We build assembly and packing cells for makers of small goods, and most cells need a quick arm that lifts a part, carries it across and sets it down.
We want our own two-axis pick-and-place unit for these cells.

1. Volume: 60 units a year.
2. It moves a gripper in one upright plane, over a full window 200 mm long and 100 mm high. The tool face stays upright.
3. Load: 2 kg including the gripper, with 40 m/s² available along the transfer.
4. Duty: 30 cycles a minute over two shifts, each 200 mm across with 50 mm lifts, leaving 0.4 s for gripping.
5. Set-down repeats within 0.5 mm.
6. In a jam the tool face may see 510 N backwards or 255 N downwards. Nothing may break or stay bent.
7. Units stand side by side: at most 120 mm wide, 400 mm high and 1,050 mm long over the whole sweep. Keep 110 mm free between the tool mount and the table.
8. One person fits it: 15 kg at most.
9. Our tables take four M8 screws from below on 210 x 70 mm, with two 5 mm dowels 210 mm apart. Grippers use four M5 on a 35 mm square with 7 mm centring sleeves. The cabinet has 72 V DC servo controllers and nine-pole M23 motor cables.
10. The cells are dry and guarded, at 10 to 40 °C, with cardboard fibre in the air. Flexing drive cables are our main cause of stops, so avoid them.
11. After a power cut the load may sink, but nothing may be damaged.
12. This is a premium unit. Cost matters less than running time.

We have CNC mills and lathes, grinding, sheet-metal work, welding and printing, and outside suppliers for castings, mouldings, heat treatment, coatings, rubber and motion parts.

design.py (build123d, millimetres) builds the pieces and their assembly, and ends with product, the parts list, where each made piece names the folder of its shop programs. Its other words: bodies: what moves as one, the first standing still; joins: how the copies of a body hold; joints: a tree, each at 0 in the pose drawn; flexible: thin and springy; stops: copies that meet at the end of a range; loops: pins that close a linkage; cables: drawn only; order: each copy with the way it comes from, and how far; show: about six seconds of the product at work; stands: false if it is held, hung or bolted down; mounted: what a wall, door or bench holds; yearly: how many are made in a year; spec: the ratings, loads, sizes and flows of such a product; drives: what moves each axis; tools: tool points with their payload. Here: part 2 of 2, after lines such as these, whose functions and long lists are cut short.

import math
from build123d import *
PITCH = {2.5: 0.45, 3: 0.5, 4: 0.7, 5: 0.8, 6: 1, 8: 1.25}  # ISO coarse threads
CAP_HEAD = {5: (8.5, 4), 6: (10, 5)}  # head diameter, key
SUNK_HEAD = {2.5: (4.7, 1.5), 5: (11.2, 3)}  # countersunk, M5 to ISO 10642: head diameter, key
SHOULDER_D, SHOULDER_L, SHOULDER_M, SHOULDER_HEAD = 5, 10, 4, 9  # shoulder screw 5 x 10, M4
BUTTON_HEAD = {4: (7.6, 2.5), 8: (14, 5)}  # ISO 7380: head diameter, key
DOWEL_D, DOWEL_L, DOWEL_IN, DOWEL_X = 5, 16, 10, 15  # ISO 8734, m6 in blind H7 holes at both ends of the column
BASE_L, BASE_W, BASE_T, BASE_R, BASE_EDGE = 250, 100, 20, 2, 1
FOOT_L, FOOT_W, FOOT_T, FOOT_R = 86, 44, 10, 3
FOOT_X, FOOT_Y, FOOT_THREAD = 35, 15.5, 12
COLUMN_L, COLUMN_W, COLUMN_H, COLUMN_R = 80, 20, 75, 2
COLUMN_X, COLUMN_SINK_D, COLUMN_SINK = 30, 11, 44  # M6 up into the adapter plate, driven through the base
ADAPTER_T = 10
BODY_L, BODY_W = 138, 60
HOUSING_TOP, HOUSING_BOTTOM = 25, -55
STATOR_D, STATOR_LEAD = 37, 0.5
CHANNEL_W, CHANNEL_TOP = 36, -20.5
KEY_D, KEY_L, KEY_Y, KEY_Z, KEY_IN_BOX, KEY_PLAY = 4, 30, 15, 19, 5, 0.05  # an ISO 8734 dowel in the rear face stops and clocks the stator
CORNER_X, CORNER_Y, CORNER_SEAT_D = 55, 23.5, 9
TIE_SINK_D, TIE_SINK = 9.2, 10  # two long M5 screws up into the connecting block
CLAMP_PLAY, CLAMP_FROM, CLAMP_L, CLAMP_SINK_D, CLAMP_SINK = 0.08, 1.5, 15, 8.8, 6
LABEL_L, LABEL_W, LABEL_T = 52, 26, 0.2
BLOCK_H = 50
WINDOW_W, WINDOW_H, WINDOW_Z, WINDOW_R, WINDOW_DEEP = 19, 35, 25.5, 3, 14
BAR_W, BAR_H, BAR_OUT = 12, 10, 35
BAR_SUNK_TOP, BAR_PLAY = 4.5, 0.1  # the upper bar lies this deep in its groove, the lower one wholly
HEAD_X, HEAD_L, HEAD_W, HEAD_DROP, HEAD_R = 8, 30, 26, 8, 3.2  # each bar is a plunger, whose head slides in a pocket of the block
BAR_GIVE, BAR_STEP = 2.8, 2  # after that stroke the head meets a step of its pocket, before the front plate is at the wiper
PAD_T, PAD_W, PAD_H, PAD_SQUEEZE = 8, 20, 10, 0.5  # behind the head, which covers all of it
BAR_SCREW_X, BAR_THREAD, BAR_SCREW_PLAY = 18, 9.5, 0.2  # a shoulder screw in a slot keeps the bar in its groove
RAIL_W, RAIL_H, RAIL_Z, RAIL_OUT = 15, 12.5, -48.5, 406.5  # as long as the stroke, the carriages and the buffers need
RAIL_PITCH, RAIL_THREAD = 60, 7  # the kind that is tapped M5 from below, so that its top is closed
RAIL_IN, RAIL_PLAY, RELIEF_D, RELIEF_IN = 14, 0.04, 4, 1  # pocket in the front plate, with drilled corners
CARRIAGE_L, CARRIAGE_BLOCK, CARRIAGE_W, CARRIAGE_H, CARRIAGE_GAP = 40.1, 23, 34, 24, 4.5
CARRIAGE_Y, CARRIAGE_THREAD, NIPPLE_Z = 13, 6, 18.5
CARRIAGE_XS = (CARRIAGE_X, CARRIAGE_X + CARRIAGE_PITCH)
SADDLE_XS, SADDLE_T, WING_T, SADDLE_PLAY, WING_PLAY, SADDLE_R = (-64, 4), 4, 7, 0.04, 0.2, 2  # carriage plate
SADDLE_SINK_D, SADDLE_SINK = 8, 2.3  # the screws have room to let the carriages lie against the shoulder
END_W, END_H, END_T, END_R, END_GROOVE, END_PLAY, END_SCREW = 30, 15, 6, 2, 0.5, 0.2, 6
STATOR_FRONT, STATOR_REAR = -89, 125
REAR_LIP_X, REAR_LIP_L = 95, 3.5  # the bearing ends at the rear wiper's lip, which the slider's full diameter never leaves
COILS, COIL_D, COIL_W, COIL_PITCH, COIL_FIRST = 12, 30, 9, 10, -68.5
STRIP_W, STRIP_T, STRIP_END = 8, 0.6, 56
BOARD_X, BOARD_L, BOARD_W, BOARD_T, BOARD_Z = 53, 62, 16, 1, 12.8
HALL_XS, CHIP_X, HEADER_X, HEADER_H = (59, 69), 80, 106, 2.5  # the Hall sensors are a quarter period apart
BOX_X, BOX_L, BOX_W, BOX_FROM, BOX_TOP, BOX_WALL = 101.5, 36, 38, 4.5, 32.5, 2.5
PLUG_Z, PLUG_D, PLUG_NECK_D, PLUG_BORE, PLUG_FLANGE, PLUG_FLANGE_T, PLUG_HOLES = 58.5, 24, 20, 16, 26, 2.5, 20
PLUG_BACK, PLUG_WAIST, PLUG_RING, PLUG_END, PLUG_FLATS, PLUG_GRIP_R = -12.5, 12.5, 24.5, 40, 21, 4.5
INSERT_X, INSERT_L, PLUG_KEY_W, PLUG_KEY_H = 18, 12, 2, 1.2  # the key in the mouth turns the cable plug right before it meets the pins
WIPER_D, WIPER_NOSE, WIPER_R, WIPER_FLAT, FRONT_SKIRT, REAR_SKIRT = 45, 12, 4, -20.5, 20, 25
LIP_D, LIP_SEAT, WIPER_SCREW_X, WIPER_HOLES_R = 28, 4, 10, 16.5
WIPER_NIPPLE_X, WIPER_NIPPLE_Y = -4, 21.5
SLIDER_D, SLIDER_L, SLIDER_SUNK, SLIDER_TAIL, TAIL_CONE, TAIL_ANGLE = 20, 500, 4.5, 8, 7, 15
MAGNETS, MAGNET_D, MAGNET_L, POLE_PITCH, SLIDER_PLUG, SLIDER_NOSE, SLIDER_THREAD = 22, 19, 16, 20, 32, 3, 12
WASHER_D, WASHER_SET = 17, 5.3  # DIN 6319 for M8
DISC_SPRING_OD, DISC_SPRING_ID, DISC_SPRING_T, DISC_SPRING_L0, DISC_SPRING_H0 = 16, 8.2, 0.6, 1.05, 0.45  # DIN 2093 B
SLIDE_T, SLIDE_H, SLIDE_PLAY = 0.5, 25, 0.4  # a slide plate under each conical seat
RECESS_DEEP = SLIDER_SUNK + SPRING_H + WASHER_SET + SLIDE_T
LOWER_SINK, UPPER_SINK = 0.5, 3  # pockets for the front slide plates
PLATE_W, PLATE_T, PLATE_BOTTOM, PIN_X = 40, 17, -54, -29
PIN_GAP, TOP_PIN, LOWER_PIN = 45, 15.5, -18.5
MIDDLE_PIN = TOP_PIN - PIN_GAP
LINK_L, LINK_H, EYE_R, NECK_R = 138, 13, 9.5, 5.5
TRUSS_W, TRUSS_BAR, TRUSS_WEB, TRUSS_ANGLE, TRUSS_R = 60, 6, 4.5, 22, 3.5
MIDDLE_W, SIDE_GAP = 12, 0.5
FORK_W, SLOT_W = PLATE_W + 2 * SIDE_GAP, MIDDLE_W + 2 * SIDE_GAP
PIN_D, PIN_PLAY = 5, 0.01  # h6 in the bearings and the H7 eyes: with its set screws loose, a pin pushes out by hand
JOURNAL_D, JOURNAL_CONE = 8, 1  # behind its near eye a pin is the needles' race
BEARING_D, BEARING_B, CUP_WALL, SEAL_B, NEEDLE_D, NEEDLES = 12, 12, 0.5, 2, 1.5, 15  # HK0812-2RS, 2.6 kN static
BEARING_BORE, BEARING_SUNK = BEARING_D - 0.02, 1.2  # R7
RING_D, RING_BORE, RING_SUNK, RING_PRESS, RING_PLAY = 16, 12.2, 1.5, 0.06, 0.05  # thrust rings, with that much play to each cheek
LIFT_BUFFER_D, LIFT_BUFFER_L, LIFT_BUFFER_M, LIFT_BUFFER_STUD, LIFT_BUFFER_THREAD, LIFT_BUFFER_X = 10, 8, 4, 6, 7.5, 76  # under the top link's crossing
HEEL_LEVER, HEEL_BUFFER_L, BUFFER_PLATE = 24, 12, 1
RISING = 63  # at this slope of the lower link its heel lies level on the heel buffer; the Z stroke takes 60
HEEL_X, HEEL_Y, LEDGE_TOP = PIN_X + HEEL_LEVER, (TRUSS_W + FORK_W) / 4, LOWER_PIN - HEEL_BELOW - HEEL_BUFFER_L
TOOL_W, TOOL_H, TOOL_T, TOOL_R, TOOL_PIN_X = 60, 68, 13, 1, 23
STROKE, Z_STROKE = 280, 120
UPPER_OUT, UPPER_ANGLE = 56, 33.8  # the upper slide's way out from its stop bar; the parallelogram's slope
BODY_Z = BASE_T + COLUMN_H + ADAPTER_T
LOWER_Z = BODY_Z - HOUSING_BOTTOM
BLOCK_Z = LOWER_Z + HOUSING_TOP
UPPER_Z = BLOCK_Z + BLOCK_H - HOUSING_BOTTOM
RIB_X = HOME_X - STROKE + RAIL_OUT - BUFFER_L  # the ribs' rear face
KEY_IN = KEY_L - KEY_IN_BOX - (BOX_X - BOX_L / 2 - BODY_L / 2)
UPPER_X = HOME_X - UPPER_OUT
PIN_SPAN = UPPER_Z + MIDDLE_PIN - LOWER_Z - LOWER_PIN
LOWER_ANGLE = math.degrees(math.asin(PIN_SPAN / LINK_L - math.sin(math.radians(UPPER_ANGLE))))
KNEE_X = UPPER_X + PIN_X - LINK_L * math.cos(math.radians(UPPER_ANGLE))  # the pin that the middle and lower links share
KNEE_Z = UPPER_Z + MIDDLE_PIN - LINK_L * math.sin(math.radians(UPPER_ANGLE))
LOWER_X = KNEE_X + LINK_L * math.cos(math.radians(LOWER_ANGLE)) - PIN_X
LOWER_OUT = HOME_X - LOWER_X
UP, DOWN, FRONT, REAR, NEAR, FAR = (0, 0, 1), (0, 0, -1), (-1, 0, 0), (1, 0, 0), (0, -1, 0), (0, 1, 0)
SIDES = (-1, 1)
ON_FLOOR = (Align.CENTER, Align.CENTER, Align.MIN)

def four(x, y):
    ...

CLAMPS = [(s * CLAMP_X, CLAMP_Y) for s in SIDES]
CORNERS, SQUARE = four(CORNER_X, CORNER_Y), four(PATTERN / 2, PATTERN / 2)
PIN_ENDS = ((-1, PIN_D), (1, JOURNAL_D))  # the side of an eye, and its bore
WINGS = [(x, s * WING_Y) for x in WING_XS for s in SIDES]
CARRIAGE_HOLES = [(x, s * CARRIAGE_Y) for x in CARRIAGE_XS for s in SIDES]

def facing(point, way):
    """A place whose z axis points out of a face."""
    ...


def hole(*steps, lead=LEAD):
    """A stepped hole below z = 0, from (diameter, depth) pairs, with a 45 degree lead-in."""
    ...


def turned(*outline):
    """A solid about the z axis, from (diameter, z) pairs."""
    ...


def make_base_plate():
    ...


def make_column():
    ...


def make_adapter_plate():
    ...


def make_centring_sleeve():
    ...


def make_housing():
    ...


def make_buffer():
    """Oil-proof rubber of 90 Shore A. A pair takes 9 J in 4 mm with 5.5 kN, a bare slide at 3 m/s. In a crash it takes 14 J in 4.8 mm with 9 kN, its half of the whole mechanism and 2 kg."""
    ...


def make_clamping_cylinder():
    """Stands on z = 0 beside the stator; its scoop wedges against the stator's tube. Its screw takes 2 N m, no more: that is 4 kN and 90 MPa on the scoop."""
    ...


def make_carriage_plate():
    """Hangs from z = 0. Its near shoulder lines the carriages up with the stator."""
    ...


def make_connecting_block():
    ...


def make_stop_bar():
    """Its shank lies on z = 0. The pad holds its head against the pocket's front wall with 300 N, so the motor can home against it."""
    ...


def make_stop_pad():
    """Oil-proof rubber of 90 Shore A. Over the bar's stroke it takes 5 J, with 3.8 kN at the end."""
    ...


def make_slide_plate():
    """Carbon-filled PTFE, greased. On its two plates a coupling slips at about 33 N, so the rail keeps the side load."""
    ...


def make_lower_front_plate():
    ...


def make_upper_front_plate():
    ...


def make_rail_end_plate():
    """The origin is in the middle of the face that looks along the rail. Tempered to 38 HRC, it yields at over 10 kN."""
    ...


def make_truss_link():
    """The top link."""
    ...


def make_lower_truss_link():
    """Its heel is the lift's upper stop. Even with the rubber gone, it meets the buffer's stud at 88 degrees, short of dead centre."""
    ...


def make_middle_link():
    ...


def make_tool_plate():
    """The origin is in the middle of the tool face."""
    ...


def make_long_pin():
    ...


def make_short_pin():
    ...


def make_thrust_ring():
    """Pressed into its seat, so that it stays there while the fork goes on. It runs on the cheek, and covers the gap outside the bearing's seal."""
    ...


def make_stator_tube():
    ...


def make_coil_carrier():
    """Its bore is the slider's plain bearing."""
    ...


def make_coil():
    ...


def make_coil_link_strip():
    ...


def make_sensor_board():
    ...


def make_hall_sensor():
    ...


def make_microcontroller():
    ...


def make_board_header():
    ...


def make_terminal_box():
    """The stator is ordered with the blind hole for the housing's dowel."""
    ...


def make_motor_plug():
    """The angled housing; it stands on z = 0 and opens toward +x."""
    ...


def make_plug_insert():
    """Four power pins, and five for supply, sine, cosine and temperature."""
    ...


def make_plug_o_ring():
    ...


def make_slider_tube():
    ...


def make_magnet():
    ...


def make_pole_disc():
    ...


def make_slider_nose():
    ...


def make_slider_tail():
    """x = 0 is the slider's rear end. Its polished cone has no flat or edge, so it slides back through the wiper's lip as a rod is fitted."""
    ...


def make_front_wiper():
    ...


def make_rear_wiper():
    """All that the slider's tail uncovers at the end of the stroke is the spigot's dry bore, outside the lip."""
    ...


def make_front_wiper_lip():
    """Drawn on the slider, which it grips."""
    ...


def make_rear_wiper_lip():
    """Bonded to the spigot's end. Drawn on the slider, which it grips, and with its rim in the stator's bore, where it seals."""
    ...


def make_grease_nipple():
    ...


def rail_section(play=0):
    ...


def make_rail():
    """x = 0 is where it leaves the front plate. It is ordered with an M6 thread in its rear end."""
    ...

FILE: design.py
def make_carriage():
    with BuildPart() as carriage:
        with Locations((0, 0, CARRIAGE_GAP)):
            Box(CARRIAGE_BLOCK, CARRIAGE_W, CARRIAGE_H - CARRIAGE_GAP, align=ON_FLOOR)
            chamfer(carriage.edges().filter_by(Axis.X).group_by(Axis.Z)[-1], 0.5)
            Box(CARRIAGE_L, CARRIAGE_W - 1, CARRIAGE_H - CARRIAGE_GAP - 0.8, align=ON_FLOOR)  # end caps with seals
        with BuildSketch(Plane.YZ):
            add(rail_section(0.05))
        extrude(amount=CARRIAGE_L, both=True, mode=Mode.SUBTRACT)
        with Locations([(0, s * CARRIAGE_Y, CARRIAGE_H) for s in SIDES], facing((-CARRIAGE_L / 2, 0, NIPPLE_Z), FRONT)):
            add(hole((4, CARRIAGE_THREAD), lead=0), mode=Mode.SUBTRACT)
    return carriage.part


# ======== Bought: buffers, which stand on z = 0 with their studs below
def buffer(d, length):
    with BuildPart() as body:
        Cylinder(d / 2, length, align=ON_FLOOR)
        fillet(body.edges().sort_by(Axis.Z)[-1], 1)
        Cylinder(d / 2 - 0.5, BUFFER_PLATE, align=ON_FLOOR, mode=Mode.SUBTRACT)
    return body.part


def buffer_stud(d, size, length):
    return turned((0, -length), (size - 0.8, -length), (size, 0.4 - length), (size, 0), (d - 1, 0), (d - 1, BUFFER_PLATE), (0, BUFFER_PLATE))


def make_lift_buffer():
    """It takes the 3 J of a free fall with 2 kg in 3.5 mm; the links would meet metal at 5."""
    return buffer(LIFT_BUFFER_D, LIFT_BUFFER_L)


def make_lift_buffer_stud():
    return buffer_stud(LIFT_BUFFER_D, LIFT_BUFFER_M, LIFT_BUFFER_STUD)


def make_heel_buffer():
    """It takes 4.5 J in 6 mm, at 77 degrees; a motor's 255 N hold the lower link at 73."""
    return buffer(LIFT_BUFFER_D, HEEL_BUFFER_L)


def make_heel_buffer_stud():
    return buffer_stud(LIFT_BUFFER_D, LIFT_BUFFER_M, LIFT_BUFFER_STUD)


# ======== Bought: standard parts
def make_bearing_outer_ring():
    """The drawn cup; z = 0 is the bearing's middle."""
    with BuildPart() as cup:
        Cylinder(BEARING_D / 2, BEARING_B)
        fillet(cup.edges().filter_by(GeomType.CIRCLE), 0.8 * CUP_WALL)
        Cylinder(BEARING_D / 2 - CUP_WALL, BEARING_B - 2 * CUP_WALL, mode=Mode.SUBTRACT)
        Hole(JOURNAL_D / 2 + CUP_WALL)
    return cup.part


def make_bearing_needles():
    middle, room = (JOURNAL_D + NEEDLE_D) / 2, BEARING_B - 2 * (CUP_WALL + SEAL_B)
    with BuildPart() as needles:
        Cylinder(middle + NEEDLE_D / 4, room - 0.2)  # the cage
        Hole(middle - NEEDLE_D / 5)
        with PolarLocations(middle, NEEDLES):
            Cylinder(NEEDLE_D / 2 - 0.01, room - 1.2)
    return needles.part


def make_bearing_seal():
    """Drawn on the pin, which it grips."""
    d, top = BEARING_D - 2 * CUP_WALL, BEARING_B / 2 - CUP_WALL
    return turned((d, top), (JOURNAL_D + 1, top), (JOURNAL_D - 0.5, top - 0.7), (JOURNAL_D + 1.5, top - 1), (JOURNAL_D + 1.5, top - SEAL_B), (d, top - SEAL_B))


def make_conical_seat():
    """DIN 6319 D for M8: a cone of 120 degrees."""
    return turned((9.6, 0), (WASHER_D, 0), (WASHER_D, 3.5), (14.5, 3.5), (9.6, 3.5 - 2.45 * math.tan(math.radians(30))))


def make_spherical_washer():
    """DIN 6319 C for M8, R12, drawn at its height above the seat's underside."""
    centre = 3.5 - 1.25 * math.tan(math.radians(30)) + 12 * math.cos(math.radians(30))
    with BuildPart() as washer:
        Cylinder(WASHER_D / 2, WASHER_SET, align=ON_FLOOR)
        with Locations((0, 0, centre)):
            Sphere(12, mode=Mode.INTERSECT)
        Hole(4.2)
    return washer.part


def make_disc_spring_disc():
    with BuildPart() as disc:
        with BuildSketch(Plane.XZ):  # the cone's section; T is measured upright, so that L0 = H0 + T
            Polygon((DISC_SPRING_OD / 2, 0), (DISC_SPRING_OD / 2, DISC_SPRING_T), (DISC_SPRING_ID / 2, DISC_SPRING_L0), (DISC_SPRING_ID / 2, DISC_SPRING_H0), align=None)
            fillet(vertices(), 0.12 * DISC_SPRING_T)
        revolve(axis=Axis.Z)
    return disc.part


def make_dowel(d=DOWEL_D, length=DOWEL_L):
    return turned((0, 0), (d - 0.4, 0), (d, 0.8), (d, length - 0.4), (d - 0.8, length), (0, length))


def make_rating_label():
    with BuildPart() as label:
        with BuildSketch():
            RectangleRounded(LABEL_L, LABEL_W, 2)
        extrude(amount=LABEL_T)
    return label.part


def screw(size, length, head, top, key, socket):
    with BuildPart() as part:
        tip = 0.12 * size
        add(turned((0, -length), (size - 2 * tip, -length), (size, tip - length), *head, (0, top)))
        with BuildSketch(Plane.XY.offset(top)):
            RegularPolygon(key / 2, 6, major_radius=False)
        extrude(amount=-socket, mode=Mode.SUBTRACT)
    return part.part


def make_cap_screw(size, length):
    d, key = CAP_HEAD[size]
    return screw(size, length, [(size, 0), (d, 0), (d, 0.9 * size), (0.9 * d, size)], size, key, 0.55 * size)


def make_button_screw(size, length):
    (d, key), height = BUTTON_HEAD[size], 0.55 * size
    rim, crown = 0.15 * height, 0.22 * d
    centre = (height ** 2 + crown ** 2 - rim ** 2 - d ** 2 / 4) / (2 * (height - rim))
    with BuildPart() as part:
        add(screw(size, length, [(size, 0), (d, 0), (d, height)], height, key, 0.55 * height))
        with BuildPart(mode=Mode.INTERSECT):
            with Locations((0, 0, centre)):
                Sphere(math.hypot(crown, height - centre))
            Cylinder(d / 2, length, align=(Align.CENTER, Align.CENTER, Align.MAX))
    return part.part


def make_countersunk_screw(size, length):
    d, key = SUNK_HEAD[size]
    return screw(size, length, [(size, (size - d) / 2), (d, 0)], 0, key, 0.44 * size)


def make_shoulder_screw():
    """z = 0 is the shoulder's end."""
    top = SHOULDER_L + 4
    return screw(SHOULDER_M, 8, [(SHOULDER_M, -2), (3, -2), (3, 0), (SHOULDER_D, 0), (SHOULDER_D, SHOULDER_L), (SHOULDER_HEAD, SHOULDER_L), (SHOULDER_HEAD, top - 0.4), (SHOULDER_HEAD - 0.8, top)], top, 2.5, 2)


def make_set_screw(length):
    return screw(3, length, [(3, 0)], 0, 1.5, 0.39 * length)


# ======== Places; of the two modules the lower comes first
MODULES = [Pos(0, 0, LOWER_Z), Pos(0, 0, UPPER_Z)]
SLIDES = [Pos(LOWER_X, 0, LOWER_Z), Pos(UPPER_X, 0, UPPER_Z)]
BLOCK = Pos(0, 0, BLOCK_Z)
BARS = [BLOCK * Pos(-BODY_L / 2, 0, BAR_H + BAR_PLAY) * Rot(180, 0, 0), BLOCK * Pos(-BODY_L / 2, 0, BLOCK_H - BAR_SUNK_TOP)]
CARRIAGES = [m * Pos(x, 0, RAIL_Z) * Rot(0, 0, turn) for m in MODULES for x, turn in zip(CARRIAGE_XS, (0, 180))]  # each nipple looks out of the channel
FRONT_WIPERS = [m * Pos(STATOR_FRONT, 0, 0) for m in MODULES]
REAR_WIPERS = [m * Pos(STATOR_REAR, 0, 0) * Rot(0, 0, 180) for m in MODULES]
PLUGS = [m * Pos(BOX_X, 0, PLUG_Z) for m in MODULES]
BOARD_TOP = BOARD_Z + BOARD_T
RAIL_ENDS = [s * Pos(RAIL_OUT, 0, RAIL_Z + END_H / 2) for s in SLIDES]
TRUSSES = [Pos(KNEE_X, 0, KNEE_Z) * Rot(0, LOWER_ANGLE, 0), Pos(KNEE_X, 0, KNEE_Z + PIN_GAP) * Rot(0, -UPPER_ANGLE, 0)]
TOOL_POINT = (KNEE_X - TOOL_PIN_X, 0, KNEE_Z + PIN_GAP / 2)
LOWER_HINGE, TOP_HINGE = (LOWER_X + PIN_X, 0, LOWER_Z + LOWER_PIN), (UPPER_X + PIN_X, 0, UPPER_Z + TOP_PIN)
MIDDLE_HINGE, WRIST, KNEE = (UPPER_X + PIN_X, 0, UPPER_Z + MIDDLE_PIN), (KNEE_X, 0, KNEE_Z + PIN_GAP), (KNEE_X, 0, KNEE_Z)
PAIRS = [(LOWER_HINGE, PLATE_W), (TOP_HINGE, PLATE_W), (WRIST, PLATE_W), (KNEE, PLATE_W), (MIDDLE_HINGE, MIDDLE_W), (KNEE, MIDDLE_W)]
BEARINGS = [*(Pos(at) * facing((0, s * ((PLATE_W - BEARING_B) / 2 - BEARING_SUNK), 0), FAR) for at, _ in PAIRS[:4] for s in SIDES), *(facing(at, FAR) for at, _ in PAIRS[4:])]
RINGS = [Pos(at) * facing((0, s * (width / 2 - RING_SUNK), 0), (0, s, 0)) for at, width in PAIRS for s in SIDES]
BUFFERS = [m * Pos(RIB_X, 0, RAIL_Z + END_H / 2) * Rot(turn, 0, 0) * Pos(0, 0, -END_H / 2) for m in MODULES for turn in (180, 0)]
SEAT_FLOORS = [s * Pos(x, 0, 0) * Location(Plane(origin=(0, 0, 0), x_dir=FAR, z_dir=way)) for s, sink in zip(SLIDES, (LOWER_SINK, UPPER_SINK)) for x, way in ((-RECESS_DEEP, REAR), (sink - PLATE_T, FRONT))]
HEEL_BUFFER = SLIDES[0] * Pos(HEEL_X, HEEL_Y, LEDGE_TOP)
LIFT_BUFFER = TRUSSES[1] * facing((LIFT_BUFFER_X, 0, -LINK_H / 2), DOWN)
SET_SCREW_L = 5
SET_SCREW_TOPS = [(s, -(d - PIN_PLAY) / 2 - SET_SCREW_L) for s, d in PIN_ENDS]

if __name__ == "__main__":
    housing, clamp, saddle, sleeve, bar = make_housing(), make_clamping_cylinder(), make_carriage_plate(), make_centring_sleeve(), make_stop_bar()
    stator, carrier, coil, strip, box = make_stator_tube(), make_coil_carrier(), make_coil(), make_coil_link_strip(), make_terminal_box()
    board, hall, chip, header = make_sensor_board(), make_hall_sensor(), make_microcontroller(), make_board_header()
    plug, insert, o_ring = make_motor_plug(), make_plug_insert(), make_plug_o_ring()
    slider, magnet, pole, nose, tail = make_slider_tube(), make_magnet(), make_pole_disc(), make_slider_nose(), make_slider_tail()
    front_wiper, rear_wiper, front_lip, rear_lip, nipple = make_front_wiper(), make_rear_wiper(), make_front_wiper_lip(), make_rear_wiper_lip(), make_grease_nipple()
    rail, carriage, end_plate, end_buffer = make_rail(), make_carriage(), make_rail_end_plate(), make_buffer()
    seat, washer, spring, dowel, key = make_conical_seat(), make_spherical_washer(), make_disc_spring_disc(), make_dowel(), make_dowel(KEY_D, KEY_L)
    long_pin, thrust_ring, pad, slide_plate, shoulder_screw = make_long_pin(), make_thrust_ring(), make_stop_pad(), make_slide_plate(), make_shoulder_screw()
    cup, needles, seal = make_bearing_outer_ring(), make_bearing_needles(), make_bearing_seal()
    m5x16, m5x18, m5x20, m5x80, m6x16, m6x40 = (make_cap_screw(*size) for size in ((5, 16), (5, 18), (5, 20), (5, 80), (6, 16), (6, 40)))
    button_m4x6, button_m8x25 = make_button_screw(4, 6), make_button_screw(8, 25)
    sunk_m2_5x6, sunk_m5x12, set_m3x4, set_m3x5 = make_countersunk_screw(2.5, 6), make_countersunk_screw(5, 12), make_set_screw(4), make_set_screw(SET_SCREW_L)
    washer_sets = [floor * Pos(0, 0, SLIDE_T) for floor in SEAT_FLOORS]
    sliders = [s * Pos(-SLIDER_SUNK, 0, 0) for s in SLIDES]

    assembly = Compound(children=[
        Pos(0, 0, 0) * make_base_plate(),  # Base plate-1
        Pos(0, 0, BASE_T) * make_column(),  # Column-1
        Pos(0, 0, BODY_Z - ADAPTER_T) * make_adapter_plate(),  # Adapter plate-1
        *[facing((s * DOWEL_X, 0, z), way) * dowel for z, way in ((BASE_T + DOWEL_IN, DOWN), (BASE_T + COLUMN_H - DOWEL_IN, UP)) for s in SIDES],  # Dowel
        *[Pos(x, y, BASE_T + FOOT_T) * m5x20 for x, y in four(FOOT_X, FOOT_Y)],  # Foot screw
        *[facing((s * COLUMN_X, 0, BASE_T + COLUMN_SINK), DOWN) * m6x40 for s in SIDES],  # Column screw
        *[facing((x, y, BODY_Z - ADAPTER_T), DOWN) * m5x20 for x, y in CORNERS],  # Adapter screw
        *[m * housing for m in MODULES],  # Housing
        BLOCK * make_connecting_block(),  # Connecting block-1
        *[Pos(x, y, z) * sleeve for z, spots in ((BODY_Z, CORNERS), (BLOCK_Z, SQUARE), (BLOCK_Z + BLOCK_H, CORNERS)) for x, y in spots[::3]],  # Centring sleeve
        *[BLOCK * facing((x, y, WINDOW_Z + WINDOW_H / 2), DOWN) * m5x20 for x, y in CORNERS],  # Window screw
        *[facing((0, s * CORNER_Y, BODY_Z + TIE_SINK), DOWN) * m5x80 for s in SIDES],  # Tie screw
        *[b * bar for b in BARS],  # Stop bar
        *[b * Pos(HEAD_X + HEAD_L - PAD_SQUEEZE, 0, BAR_STEP - HEAD_DROP + PAD_H / 2) * Rot(0, 90, 0) * pad for b in BARS],  # Stop pad
        *[b * Pos(BAR_SCREW_X, 0, -HEAD_DROP) * shoulder_screw for b in BARS],  # Stop bar screw
        MODULES[1] * Pos(0, 0, HOUSING_TOP) * make_rating_label(),  # Rating label-1
        *[m * Pos(0, 0, CHANNEL_TOP) * saddle for m in MODULES],  # Carriage plate
        *[m * facing((x, y, CHANNEL_TOP - WING_T), DOWN) * m5x16 for m in MODULES for x, y in WINGS],  # Carriage plate screw
        *[c * carriage for c in CARRIAGES],  # Carriage
        *[m * Pos(x, y, CHANNEL_TOP - SADDLE_SINK) * button_m4x6 for m in MODULES for x, y in CARRIAGE_HOLES],  # Carriage screw
        *[c * facing((-CARRIAGE_L / 2, 0, NIPPLE_Z), FRONT) * nipple for c in CARRIAGES],  # Carriage nipple
        *[m * facing((BODY_L / 2 - KEY_IN, KEY_Y, KEY_Z), REAR) * key for m in MODULES],  # Stator dowel
        *[m * stator for m in MODULES],  # Stator tube
        *[m * carrier for m in MODULES],  # Coil carrier
        *[m * Pos(COIL_FIRST + k * COIL_PITCH, 0, 0) * coil for m in MODULES for k in range(COILS)],  # Coil
        *[m * strip for m in MODULES],  # Coil link strip
        *[m * Pos(BOARD_X + BOARD_L / 2, 0, BOARD_Z) * board for m in MODULES],  # Sensor board
        *[m * Pos(x, 0, BOARD_TOP) * hall for m in MODULES for x in HALL_XS],  # Hall sensor
        *[m * Pos(CHIP_X, 0, BOARD_TOP) * chip for m in MODULES],  # Microcontroller
        *[m * Pos(HEADER_X, 0, BOARD_TOP) * header for m in MODULES],  # Board header
        *[m * Pos(BOX_X, 0, 0) * box for m in MODULES],  # Terminal box
        *[m * Pos(BOX_X, 0, BOX_TOP) * plug for m in MODULES],  # Motor plug
        *[p * facing((INSERT_X, 0, 0), REAR) * insert for p in PLUGS],  # Plug insert
        *[p * facing((PLUG_RING + 1, 0, 0), REAR) * o_ring for p in PLUGS],  # Plug O-ring
        *[m * Pos(BOX_X + x, y, BOX_TOP + PLUG_FLANGE_T) * sunk_m2_5x6 for m in MODULES for x, y in four(PLUG_HOLES / 2, PLUG_HOLES / 2)],  # Plug screw
        *[m * Pos(x, y, CLAMP_FROM) * clamp for m in MODULES for x, y in CLAMPS],  # Clamping cylinder
        *[m * Pos(x, y, CLAMP_FROM + CLAMP_L - CLAMP_SINK) * m5x18 for m in MODULES for x, y in CLAMPS],  # Clamp screw
        *[w * front_wiper for w in FRONT_WIPERS],  # Front wiper
        *[w * rear_wiper for w in REAR_WIPERS],  # Rear wiper
        *[w * facing((-WIPER_NOSE, 0, 0), FRONT) * front_lip for w in FRONT_WIPERS],  # Front wiper lip
        *[m * facing((REAR_LIP_X, 0, 0), REAR) * rear_lip for m in MODULES],  # Rear wiper lip
        *[w * facing((WIPER_SCREW_X, s * (STATOR_D / 2 + 4), 0), (0, s, 0)) * set_m3x4 for w in FRONT_WIPERS + REAR_WIPERS for s in SIDES],  # Wiper screw
        *[w * facing((WIPER_NIPPLE_X, s * WIPER_NIPPLE_Y, 0), (0, s, 0)) * nipple for s, wipers in ((1, FRONT_WIPERS), (-1, REAR_WIPERS)) for w in wipers],  # Wiper nipple
        *[s * slider for s in sliders],  # Slider tube
        *[s * nose for s in sliders],  # Slider nose
        *[s * Pos(SLIDER_L, 0, 0) * tail for s in sliders],  # Slider tail
        *[s * Pos(SLIDER_PLUG + k * POLE_PITCH, 0, 0) * magnet for s in sliders for k in range(MAGNETS)],  # Magnet
        *[s * Pos(SLIDER_PLUG + MAGNET_L + k * POLE_PITCH, 0, 0) * pole for s in sliders for k in range(MAGNETS - 1)],  # Pole disc
        *[s * Pos(0, 0, RAIL_Z) * rail for s in SLIDES],  # Rail
        *[e * end_plate for e in RAIL_ENDS],  # Rail end plate
        *[e * facing((END_T, 0, (RAIL_H - END_H) / 2), REAR) * m6x16 for e in RAIL_ENDS],  # End plate screw
        *[b * end_buffer for b in BUFFERS],  # Buffer
        SLIDES[0] * make_lower_front_plate(),  # Lower front plate-1
        SLIDES[1] * make_upper_front_plate(),  # Upper front plate-1
        *[s * facing((-RAIL_IN / 2, 0, PLATE_BOTTOM), DOWN) * sunk_m5x12 for s in SLIDES],  # Rail screw
        *[floor * slide_plate for floor in SEAT_FLOORS],  # Slide plate
        *[w * seat for w in washer_sets],  # Conical seat
        *[w * washer for w in washer_sets],  # Spherical washer
        *[w * Pos(0, 0, WASHER_SET) * spring for w in washer_sets[::2]],  # Disc spring
        *[w * Pos(0, 0, WASHER_SET) * button_m8x25 for w in washer_sets[1::2]],  # Slider screw
        TRUSSES[0] * make_lower_truss_link(),  # Lower truss link-1
        TRUSSES[1] * make_truss_link(),  # Truss link-1
        HEEL_BUFFER * make_heel_buffer(),  # Heel buffer-1
        HEEL_BUFFER * make_heel_buffer_stud(),  # Heel buffer stud-1
        LIFT_BUFFER * make_lift_buffer(),  # Lift buffer-1
        LIFT_BUFFER * make_lift_buffer_stud(),  # Lift buffer stud-1
        Pos(KNEE) * Rot(0, -UPPER_ANGLE, 0) * make_middle_link(),  # Middle link-1
        Pos(TOOL_POINT) * make_tool_plate(),  # Tool plate-1
        *[facing(at, FAR) * long_pin for at, _ in PAIRS[:4]],  # Long pin
        facing(MIDDLE_HINGE, FAR) * make_short_pin(),  # Short pin-1
        *[b * cup for b in BEARINGS],  # Bearing outer ring
        *[b * needles for b in BEARINGS],  # Bearing needles
        *[b * Rot(turn, 0, 0) * seal for b in BEARINGS for turn in (0, 180)],  # Bearing seal
        *[place * thrust_ring for place in RINGS],  # Thrust ring
        *[t * facing((x, s * (TRUSS_W + FORK_W) / 4, top), DOWN) * set_m3x5 for t in TRUSSES for x in (0, LINK_L) for s, top in SET_SCREW_TOPS],  # Link set screw
        *[Pos(MIDDLE_HINGE) * facing((0, s * (PLATE_W + SLOT_W) / 4, top), DOWN) * set_m3x5 for s, top in SET_SCREW_TOPS],  # Lug set screw
    ])


# ======== Product
def copies(piece, *numbers):
    return [f"{piece}-{n}" for n in numbers]


def share(piece, count, k):
    """The k-th lot of so many copies, counted from 0."""
    return copies(piece, *range(k * count + 1, (k + 1) * count + 1))


def made(piece, material, finish):
    return {piece: {"folder": piece.lower().replace(" ", "_"), "material": material, "finish": finish}}


def bought(name, material, finish, grams, *threads):
    entry = {"bought": name, "material": material, "finish": finish, "grams": grams}
    return {**entry, "threads": list(threads)} if threads else entry


def tapped(d, start, end, male=False):
    return {"male": male, "d": d, "pitch": PITCH[d], "from": start, "to": end}


def put(names, way=None, travel=None):
    names = [names] if isinstance(names, str) else names
    return {"put": names, "from": list(way), "travel": travel} if way else {"put": names}


def stator_parts(k):
    lots = {"Stator tube": 1, "Coil carrier": 1, "Coil": COILS, "Coil link strip": 1, "Sensor board": 1, "Hall sensor": 2, "Microcontroller": 1, "Board header": 1,
            "Terminal box": 1, "Motor plug": 1, "Plug insert": 1, "Plug O-ring": 1, "Plug screw": 4}
    return [name for piece, count in lots.items() for name in share(piece, count, k)]


def slider_parts(k):
    lots = {"Slider tube": 1, "Slider nose": 1, "Slider tail": 1, "Magnet": MAGNETS, "Pole disc": MAGNETS - 1}
    return [name for piece, count in lots.items() for name in share(piece, count, k)]


FRONT_PLATES, HEEL_PARTS = ["Lower front plate-1", "Upper front plate-1"], ["Heel buffer-1", "Heel buffer stud-1"]
PAIR_SEATS = [*FRONT_PLATES, "Tool plate-1", "Tool plate-1", "Middle link-1", "Middle link-1"]
PAIR_BEARINGS = [(1, 2), (3, 4), (5, 6), (7, 8), (9,), (10,)]  # two in a lug, one in each eye of the middle link


def bearing(n):
    return [f"Bearing outer ring-{n}", f"Bearing needles-{n}", *share("Bearing seal", 2, n - 1)]


def pressed_in(*pairs):
    """The bearings and thrust rings of these hinges."""
    return [name for k in pairs for parts in (*map(bearing, PAIR_BEARINGS[k]), share("Thrust ring", 2, k)) for name in parts]


def slide_parts(k):
    lots = {"Rail": 1, "Rail end plate": 1, "End plate screw": 1, "Rail screw": 1, "Slide plate": 2, "Conical seat": 2, "Spherical washer": 2, "Disc spring": 1, "Slider screw": 1}
    return [FRONT_PLATES[k], *slider_parts(k), *pressed_in(k), *(name for piece, count in lots.items() for name in share(piece, count, k))]


def motor_joins(n):
    """As the motor's maker delivers it: potted, soldered and welded."""
    on_board = [*share("Hall sensor", 2, n - 1), f"Microcontroller-{n}", f"Board header-{n}"]
    return [*([part, f"Sensor board-{n}", "solder"] for part in on_board),
            *([f"{part}-{n}", f"Coil carrier-{n}", "glue"] for part in ("Sensor board", "Coil link strip")),
            [f"Terminal box-{n}", f"Stator tube-{n}", "glue"], [f"Plug insert-{n}", f"Motor plug-{n}", "press"],
            *([f"{part}-{n}", f"Slider tube-{n}", "weld"] for part in ("Slider nose", "Slider tail"))]


def bearing_steps(k):
    return [*(put(bearing(n), way, 30) for n, way in zip(PAIR_BEARINGS[k], (NEAR, FAR))), *(put(ring, way, 15) for ring, way in zip(share("Thrust ring", 2, k), (NEAR, FAR)))]

def module_steps(k):
    n, name = k + 1, ("lower", "upper")[k]
    sink, shift = ((LOWER_SINK, 4), (UPPER_SINK, -7))[k]  # the front slide plate passes the lug at that height, and is pushed under it
    return [
        {"group": f"{name} guide", "steps": [
            put([f"Rail-{n}", f"Carriage-{2 * n}"]), put(f"Carriage-{2 * n - 1}", FRONT, 160), put(f"Carriage plate-{n}", UP, 20), put(share("Carriage screw", 4, k), UP, 20),
            put(f"Carriage nipple-{2 * n - 1}", FRONT, 15), put(f"Carriage nipple-{2 * n}", REAR, 15)]},
        {"group": f"{name} front plate", "steps": [
            put(FRONT_PLATES[k]), *bearing_steps(k),
            {"put": [f"Slide plate-{2 * n}"], "path": [[-sink - SLIDE_T, 0, 0], [0, 0, shift], [-30, 0, 0]]}, *([put(HEEL_PARTS, UP, 15)] if k == 0 else []),
            put(f"Slide plate-{2 * k + 1}", REAR, 20), put(f"Conical seat-{2 * k + 1}", REAR, 20), put(f"Spherical washer-{2 * k + 1}", REAR, 20), put(f"Disc spring-{n}", REAR, 20)]},
        {"group": f"{name} module", "steps": [
            put(f"Housing-{n}"), put(share("Buffer", 2, k), DOWN, 30), put(f"@{name} guide", DOWN, 50), put(share("Carriage plate screw", 4, k), DOWN, 50),
            put(f"Stator dowel-{n}", REAR, 20), put(stator_parts(k), REAR, 170), put(share("Clamping cylinder", 2, k), UP, 30), put(share("Clamp screw", 2, k), UP, 40),
            put([f"Front wiper-{n}", f"Front wiper lip-{n}"], FRONT, 30), put([f"Rear wiper-{n}", f"Rear wiper lip-{n}"], REAR, 35),
            put(copies("Wiper screw", 2 * k + 1, 2 * k + 6), NEAR, 15), put(copies("Wiper screw", 2 * k + 2, 2 * k + 5), FAR, 15), put(copies("Wiper nipple", n, n + 2), FAR, 15),
            put(slider_parts(k), REAR, 320), put(f"@{name} front plate", FRONT, 30), put(f"Rail screw-{n}", DOWN, 25),
            put(f"Conical seat-{2 * n}", FRONT, 30), put(f"Spherical washer-{2 * n}", FRONT, 30), put(f"Slider screw-{n}", FRONT, 50),
            put(f"Rail end plate-{n}", REAR, 20), put(f"End plate screw-{n}", REAR, 20)]}]


def under(angle):
    """The way out of the underside of a link that rises toward +x by this angle."""
    return (math.sin(math.radians(angle)), 0, -math.cos(math.radians(angle)))


def stator_leads(z):
    """From the plug's insert down the neck: four phase leads, the sensor lead and the earth lead."""
    start, lane = BOX_X + INSERT_X, COIL_D / 2 + STRIP_T / 2

    def lead(d, finish, *points):
        return {"d": d, "finish": finish, "through": [["frame", [x, y, z + h], list(way)] for x, y, h, way in points]}

    phases = [lead(1.3, f"{colour} plastic", (start, y, PLUG_Z + 3.5, FRONT), (BOX_X + 4, y, PLUG_Z + 3.5, FRONT), (BOX_X - 3, y, PLUG_Z - 3.5, DOWN), (BOX_X - 3, y, lane + 6, DOWN), (BOX_X - 9, y, lane, FRONT), (STRIP_END, y, lane, FRONT))
              for y, colour in ((-2.7, "red"), (-0.9, "pink"), (0.9, "blue"), (2.7, "grey"))]
    sensor = lead(2.2, "black plastic", (start, 0, PLUG_Z - 2, FRONT), (HEADER_X + 8, 0, PLUG_Z - 2, FRONT), (HEADER_X, 0, PLUG_Z - 10, DOWN), (HEADER_X, 0, BOARD_TOP + HEADER_H, DOWN))
    earth = lead(1.3, "green plastic", (start, 5.2, PLUG_Z, FRONT), (BOX_X + 6, 5.2, PLUG_Z, FRONT), (BOX_X, 5.2, PLUG_Z - 6, DOWN), (BOX_X, 5.2, BOX_TOP - 3, DOWN), (BOX_X, 8, math.sqrt(STATOR_D ** 2 / 4 - 8 ** 2), DOWN))
    return [*phases, sensor, earth]


def strokes(x, z):
    """The two slides' values for the tool x further out and z higher than as drawn."""
    rise = KNEE_Z + z - LOWER_HINGE[2]
    return {"lower motor": round(x + LOWER_HINGE[0] - KNEE_X - math.sqrt(LINK_L ** 2 - rise ** 2), 1),
            "upper motor": round(x + MIDDLE_HINGE[0] - KNEE_X - math.sqrt(LINK_L ** 2 - (PIN_SPAN - rise) ** 2), 1)}


AL, AL_HARD, STAINLESS, RACE_STEEL, ACETAL, RUBBER = "aluminium 6061-T6", "aluminium 7075-T6", "stainless steel 303", "bearing steel 100Cr6", "acetal (POM)", "rubber NBR"
TOUGH_STEEL, PTFE = "alloy steel 42CrMo4", "PTFE"
BLACK, GREY = "#1b1e26 anodised", "#98989b anodised"
STATOR = "tubular linear motor stator 37 x 120, two phases, 72 V 15 A, 255 N peak, sealed, with Hall sensor board and angled M23 plug"
SLIDER = "tubular linear motor slider 20 x 500, neodymium magnets in a hard-drawn stainless tube"
GUIDE = f"profile rail and two carriages, size 15 low, short, sealed, rail tapped from below, {RAIL_IN + RAIL_OUT + END_GROOVE:g} long, 5.35 kN"
BEARING = "drawn cup needle bearing HK0812-2RS, 8 x 12 x 12, sealed on both sides"
LINK_BUFFER, LEDGE_BUFFER = (f"polyurethane stop buffer 10 x {length}, 90 Shore A, stud M4 x 6" for length in (LIFT_BUFFER_L, HEEL_BUFFER_L))
FRONT_WIPER, REAR_WIPER = "front wiper for a 37 mm stator and 20 mm slider", "rear wiper with spigot for a 37 mm stator and 20 mm slider"
NIPPLE = bought("grease nipple M4, straight", "brass", "brass", 1.5, tapped(4, [0, 0, 0], [0, 0, -4], male=True))
WIPER_THREADS = [tapped(3, [WIPER_SCREW_X, s * WIPER_D / 2, 0], [WIPER_SCREW_X, s * STATOR_D / 2, 0]) for s in SIDES]
NIPPLE_THREADS = {s: tapped(4, [WIPER_NIPPLE_X, s * WIPER_NIPPLE_Y, 0], [WIPER_NIPPLE_X, s * (WIPER_NIPPLE_Y - 6), 0]) for s in SIDES}
LANDING = math.degrees(math.acos((LINK_H + LIFT_BUFFER_L) / PIN_GAP))  # at this slope of the parallelogram the lift buffer meets the middle link
UPPER_FLATTEST, LOWER_FLATTEST = (math.degrees(math.asin(PIN_SPAN / LINK_L - math.sin(math.radians(other)))) for other in (RISING, LANDING))
PICK_X, PLACE_X = -30, 140
DIP, LIFT = (LOWER_HINGE[2] + (PIN_SPAN + s * Z_STROKE) / 2 - KNEE_Z for s in SIDES)
ALONG_UPPER = (-math.cos(math.radians(UPPER_ANGLE)), 0, -math.sin(math.radians(UPPER_ANGLE)))

product = {
    "name": "Two-axis parallel-kinematic pick-and-place unit",
    "yearly": 60,
    "pieces": {
        **made("Base plate", AL, GREY), **made("Column", AL, GREY), **made("Adapter plate", AL, GREY),
        **made("Housing", AL, BLACK), **made("Connecting block", AL, "#252a3d anodised"), **made("Stop bar", AL, BLACK),
        **made("Stop pad", RUBBER, "black rubber"), **made("Buffer", RUBBER, "black rubber"), **made("Slide plate", PTFE, "black plastic"),
        **made("Centring sleeve", STAINLESS, "stainless steel"), **made("Clamping cylinder", AL, "aluminium"), **made("Carriage plate", AL_HARD, "aluminium"),
        **made("Lower front plate", AL_HARD, BLACK), **made("Upper front plate", AL_HARD, BLACK), **made("Rail end plate", TOUGH_STEEL, "zinc steel"),
        **made("Truss link", AL_HARD, BLACK), **made("Lower truss link", AL_HARD, BLACK), **made("Middle link", AL_HARD, BLACK), **made("Tool plate", AL_HARD, BLACK),
        **made("Long pin", RACE_STEEL, "ground steel"), **made("Short pin", RACE_STEEL, "ground steel"), **made("Thrust ring", ACETAL, "black plastic"),
        "Stator tube": bought(STATOR, "steel", "nickel", 365),
        "Coil carrier": bought(STATOR, "plain-bearing polymer", "#e3d9b5 plastic", 70),
        "Coil": bought(STATOR, "copper", "copper", 17),
        "Coil link strip": bought(STATOR, "FR4", "#b8742a plastic", 2),
        "Sensor board": bought(STATOR, "FR4", "green plastic", 2.5),
        "Hall sensor": bought(STATOR, "epoxy", "black plastic", 0.03),
        "Microcontroller": bought(STATOR, "epoxy", "black plastic", 0.2),
        "Board header": bought(STATOR, "PA6", "white plastic", 0.2),
        "Terminal box": bought(STATOR, "aluminium", "nickel", 30, *(tapped(2.5, [x, y, BOX_TOP], [x, y, BOX_TOP - 2 * BOX_WALL]) for x, y in four(PLUG_HOLES / 2, PLUG_HOLES / 2))),
        "Motor plug": bought(STATOR, "zinc", "chrome", 75),
        "Plug insert": bought(STATOR, "PA6", "#b5481c plastic", 5),
        "Plug O-ring": bought(STATOR, "rubber FKM", "black rubber", 0.4),
        "Plug screw": bought(STATOR, "stainless steel", "stainless steel", 0.25, tapped(2.5, [0, 0, -1.5], [0, 0, -6], male=True)),
        "Slider tube": bought(SLIDER, "stainless steel 304", "polished stainless steel", 118),
        "Slider nose": bought(SLIDER, "stainless steel 304", "stainless steel", 35, tapped(8, [0, 0, 0], [SLIDER_THREAD, 0, 0])),
        "Slider tail": bought(SLIDER, "stainless steel 304", "stainless steel", 30),
        "Magnet": bought(SLIDER, "neodymium magnet", "nickel", 33.5),
        "Pole disc": bought(SLIDER, "steel", "blackened steel", 8.8),
        "Front wiper": bought(FRONT_WIPER, "acetal (POM)", "#2b2e33 plastic", 26, *WIPER_THREADS, NIPPLE_THREADS[1]),
        "Front wiper lip": bought(FRONT_WIPER, "TPU", "#b3243a plastic", 1.3),
        "Rear wiper": bought(REAR_WIPER, "acetal (POM)", "#2b2e33 plastic", 26, *WIPER_THREADS, NIPPLE_THREADS[-1]),
        "Rear wiper lip": bought(REAR_WIPER, "TPU", "#b3243a plastic", 0.5),
        "Wiper nipple": NIPPLE, "Carriage nipple": NIPPLE,
        "Rail": bought(GUIDE, "bearing steel", "#b3b2b5 steel", 517, tapped(5, [-RAIL_IN / 2, 0, 0], [-RAIL_IN / 2, 0, RAIL_THREAD]),
                       tapped(END_SCREW, [RAIL_OUT + END_GROOVE, 0, RAIL_H / 2], [RAIL_OUT + END_GROOVE - RAIL_H, 0, RAIL_H / 2])),
        "Carriage": bought(GUIDE, "bearing steel", "blackened steel", 90, *(tapped(4, [0, s * CARRIAGE_Y, CARRIAGE_H], [0, s * CARRIAGE_Y, CARRIAGE_H - CARRIAGE_THREAD]) for s in SIDES),
                           tapped(4, [-CARRIAGE_L / 2, 0, NIPPLE_Z], [CARRIAGE_THREAD - CARRIAGE_L / 2, 0, NIPPLE_Z])),
        "Lift buffer": bought(LINK_BUFFER, "TPU", "black rubber", 0.7),
        "Heel buffer": bought(LEDGE_BUFFER, "TPU", "black rubber", 1.05),
        **{f"{piece} stud": bought(unit, "steel", "zinc steel", 1.1, tapped(LIFT_BUFFER_M, [0, 0, 0], [0, 0, -LIFT_BUFFER_STUD], male=True)) for piece, unit in (("Lift buffer", LINK_BUFFER), ("Heel buffer", LEDGE_BUFFER))},
        "Bearing outer ring": bought(BEARING, "case-hardened sheet steel", "bright steel", 1.9),
        "Bearing needles": bought(BEARING, "bearing steel", "bright steel", 1.3),
        "Bearing seal": bought(BEARING, RUBBER, "black rubber", 0.1),
        "Conical seat": bought("conical seat DIN 6319 D 9.6", "hardened steel", "blackened steel", 3.7),
        "Spherical washer": bought("spherical washer DIN 6319 C 8.4", "hardened steel", "blackened steel", 2.5),
        "Disc spring": {**bought("disc spring DIN 2093 B, 16 x 8.2 x 0.6, 410 N", "spring steel 51CrV4", "phosphated, dark grey", 0.7), "flexible": True},
        "Dowel": bought("hardened dowel pin 5 m6 x 16, steel, ISO 8734", "hardened steel, 60 HRC", "ground steel", 2.47),
        "Stator dowel": bought("hardened dowel pin 4 m6 x 30, steel, ISO 8734", "hardened steel, 60 HRC", "ground steel", 2.96),
        "Rating label": bought("self-adhesive polyester rating label 52 x 26", "PET", "white plastic", 0.3),
        "Slider screw": {"bought": "ISO7380 M8x25", "finish": "zinc steel"},
        **{name: {"bought": "ISO4762 M5x20", "finish": "zinc steel"} for name in ("Foot screw", "Adapter screw", "Window screw")},
        "Column screw": {"bought": "ISO4762 M6x40"}, "Tie screw": {"bought": "ISO4762 M5x80"},
        "Stop bar screw": bought("shoulder screw 5 x 10, M4, 12.9", "alloy steel 12.9", "blackened steel", 4, tapped(SHOULDER_M, [0, 0, -2], [0, 0, -8], male=True)),
        "Carriage plate screw": {"bought": "ISO4762 M5x16"}, "Clamp screw": {"bought": "ISO4762 M5x18", "finish": "blackened steel"},
        "Carriage screw": {"bought": "ISO7380 M4x6"}, "Rail screw": {"bought": "ISO10642 M5x12"}, "End plate screw": {"bought": "ISO4762 M6x16"},
        "Wiper screw": {"bought": "ISO4026 M3x4", "finish": "blackened steel"},
        **{name: {"bought": "ISO4026 M3x5", "finish": "blackened steel"} for name in ("Link set screw", "Lug set screw")},
    },
    "bodies": {
        "frame": ["Base plate-1"],
        "lower slide": [*slide_parts(0), *HEEL_PARTS],
        "upper slide": [*slide_parts(1), "Short pin-1", *copies("Lug set screw", 1, 2)],
        "lower link": ["Lower truss link-1", *copies("Long pin", 1, 4), *share("Link set screw", 4, 0)],
        "top link": ["Truss link-1", *copies("Long pin", 2, 3), *share("Link set screw", 4, 1), "Lift buffer-1", "Lift buffer stud-1"],
        "middle link": ["Middle link-1", *pressed_in(4, 5)],
        "tool": ["Tool plate-1", *pressed_in(2, 3)],
    },
    "joins": [
        *([ring, seat, "press"] for k, seat in enumerate(PAIR_SEATS) for ring in copies("Bearing outer ring", *PAIR_BEARINGS[k]) + share("Thrust ring", 2, k)),
        *(join for n in (1, 2) for join in ([f"Stop pad-{n}", "Connecting block-1", "glue"], [f"Stator dowel-{n}", f"Housing-{n}", "press"])),
        *([name, f"Housing-{k + 1}", "glue"] for k in (0, 1) for name in share("Buffer", 2, k)),
        ["Rating label-1", "Housing-2", "glue"],
        *motor_joins(1), *motor_joins(2),
    ],
    # Without current the tool sinks until the lift buffer lies on the middle link, 3 below the Z stroke. 3 above it, the lower link's heel meets the heel buffer.
    # The slides have these ranges only together: their difference lifts the tool. The controllers keep it within 69 either way, and those two buffers within 75
    "joints": [
        {"name": "lower motor", "type": "slide", "on": "frame", "moves": "lower slide", "at": [0, 0, LOWER_Z], "axis": FRONT, "range": [-LOWER_OUT, STROKE - LOWER_OUT]},
        {"name": "upper motor", "type": "slide", "on": "frame", "moves": "upper slide", "at": [0, 0, UPPER_Z], "axis": FRONT, "range": [-UPPER_OUT, STROKE - UPPER_OUT]},
        {"name": "lower hinge", "type": "hinge", "on": "lower slide", "moves": "lower link", "at": LOWER_HINGE, "axis": FAR, "range": [LOWER_FLATTEST - LOWER_ANGLE, RISING - LOWER_ANGLE]},
        {"name": "top hinge", "type": "hinge", "on": "upper slide", "moves": "top link", "at": TOP_HINGE, "axis": FAR, "range": [UPPER_ANGLE - LANDING, UPPER_ANGLE - UPPER_FLATTEST]},
        {"name": "middle hinge", "type": "hinge", "on": "upper slide", "moves": "middle link", "at": MIDDLE_HINGE, "axis": FAR, "range": [UPPER_ANGLE - LANDING, UPPER_ANGLE - UPPER_FLATTEST]},
        {"name": "tool hinge", "type": "hinge", "on": "top link", "moves": "tool", "at": WRIST, "axis": FAR, "range": [UPPER_FLATTEST - UPPER_ANGLE, LANDING - UPPER_ANGLE]},
    ],
    "loops": [{"between": ["tool", "lower link"], "at": KNEE, "axis": FAR}, {"between": ["middle link", "lower link"], "at": KNEE, "axis": FAR}],
    "stops": [
        *(stop for k, (joint, out) in enumerate((("lower motor", LOWER_OUT), ("upper motor", UPPER_OUT))) for stop in (
            {"joint": joint, "at": -out, "between": [FRONT_PLATES[k], f"Stop bar-{k + 1}"]},
            {"joint": joint, "at": STROKE - out, "between": [f"Rail end plate-{k + 1}", f"Buffer-{2 * k + 1}"]})),
        {"joint": "top hinge", "at": UPPER_ANGLE - LANDING, "between": ["Lift buffer-1", "Middle link-1"]},
        {"joint": "lower hinge", "at": RISING - LOWER_ANGLE, "between": ["Lower truss link-1", "Heel buffer-1"]},
    ],
    "drives": [{"joint": joint, "by": [f"Stator tube-{n}", f"Slider tube-{n}"], "rated": 50, "peak": 255, "speed": 3000, "brake": False} for n, joint in ((1, "lower motor"), (2, "upper motor"))],
    "tools": [{"on": "Tool plate-1", "at": TOOL_POINT, "payload_kg": 2}],
    # Each motor has its own servo controller in a cabinet (fused 72 V DC power and 24 V DC logic), and one shielded cable to its plug.
    #   Stop button, or a fault in either controller: both motors brake under control (40 ms from 3 m/s), then two channels cut their torque (stop category 1).
    #   Power cut, tripped controller or torque off: a relay in the cabinet drops and shorts both phases of each motor, which then brakes with about 100 N for each m/s.
    #     A move that was to end inside the stroke then reaches a stop with 1.4 m/s and 5 J at most.
    #   72 V, 3 A lasting and 15 A peak: controller's two H bridges -> four power pins -> phase leads of 0.5 mm2 -> link strip -> six coils a phase, in series.
    #   5 V, 50 mA: controller -> five signal pins -> sensor lead -> board; sine, cosine and temperature go back the same way.
    #   Earth: cable shield -> plug -> earth lead -> stator tube. There is no brake, fan or limit switch. The axes home against the stop bars, and take their zero from the next zero of the sine.
    "cables": [*stator_leads(LOWER_Z), *stator_leads(UPPER_Z)],
    # Every screw goes in with medium thread locker. The slider screws are run home and backed off 60 degrees, which leaves the disc springs working. The stop bars' screws get 1 N m.
    # Each stator is pushed onto its dowel before the clamp screws get their 2 N m; the front wiper's skirt then holds it the other way.
    "order": [
        *module_steps(0), *module_steps(1),
        {"group": "block", "steps": [
            put("Connecting block-1"), *(put(f"{piece}-{n}", way, 30) for n, way in ((1, DOWN), (2, UP)) for piece in ("Stop pad", "Stop bar", "Stop bar screw")), put(copies("Centring sleeve", 5, 6), UP, 10)]},
        {"group": "upper half", "steps": [put("@block"), put("@upper module", UP, 30), put(copies("Window screw", 1, 2, 3, 4), DOWN, 70), put("Rating label-1", UP, 10)]},
        {"group": "adapter", "steps": [put("Adapter plate-1"), put(copies("Centring sleeve", 1, 2), UP, 10)]},
        {"group": "stack", "steps": [
            put("@lower module"), put(copies("Centring sleeve", 3, 4), UP, 10), put("@upper half", UP, 40), put(copies("Tie screw", 1, 2), DOWN, 100),
            put("@adapter", DOWN, 20), put(copies("Adapter screw", 1, 2, 3, 4), DOWN, 30)]},
        {"group": "middle link", "steps": [put("Middle link-1"), *bearing_steps(4), *bearing_steps(5)]},
        {"group": "tool plate", "steps": [put("Tool plate-1"), *bearing_steps(2), *bearing_steps(3)]},
        {"group": "top link", "steps": [put("Truss link-1"), put(["Lift buffer-1", "Lift buffer stud-1"], under(UPPER_ANGLE), 15)]},
        put("Base plate-1"), put(copies("Dowel", 1, 2), UP, 20), put("Column-1", UP, 20), put(copies("Foot screw", 1, 2, 3, 4), UP, 30), put(copies("Dowel", 3, 4), UP, 20),
        put("@stack", UP, 30), put(copies("Column screw", 1, 2), DOWN, 110),
        put("@top link", ALONG_UPPER, 40), put("Long pin-2", FAR, 70), put(copies("Link set screw", 7, 8), under(UPPER_ANGLE), 12),
        put("@middle link", ALONG_UPPER, 40), put("Short pin-1", FAR, 50), put(copies("Lug set screw", 1, 2), DOWN, 12),
        {"put": ["Lower truss link-1"], "path": [[-25, 0, 0], [0, 0, -70]]}, put("Long pin-1", FAR, 70), put(copies("Link set screw", 3, 4), under(-LOWER_ANGLE), 12),
        put("@tool plate", FRONT, 40), put("Long pin-3", FAR, 70), put(copies("Link set screw", 5, 6), under(UPPER_ANGLE), 12),
        put("Long pin-4", FAR, 70), put(copies("Link set screw", 1, 2), under(-LOWER_ANGLE), 12),
    ],
    "show": [{"move": strokes(x, z), "seconds": seconds} for x, z, seconds in (
        (PICK_X, DIP, 0.7), (PICK_X, LIFT, 0.9), (PLACE_X, LIFT, 1.1), (PLACE_X, DIP, 0.9), (PLACE_X, LIFT, 0.8), (PICK_X, LIFT, 1.1), (0, 0, 0.6))],
    "stands": False,
    "mounted": ["Base plate-1"],
    "spec": {
        "grams": 11000,
        "volts": 72,
        "mates": [["Base plate-1", "M8"]],
        "loads": [{"on": "Tool plate-1", "newtons": 510, "way": REAR, "at": TOOL_POINT}, {"on": "Tool plate-1", "newtons": 255, "way": DOWN, "at": TOOL_POINT}],
    },
}
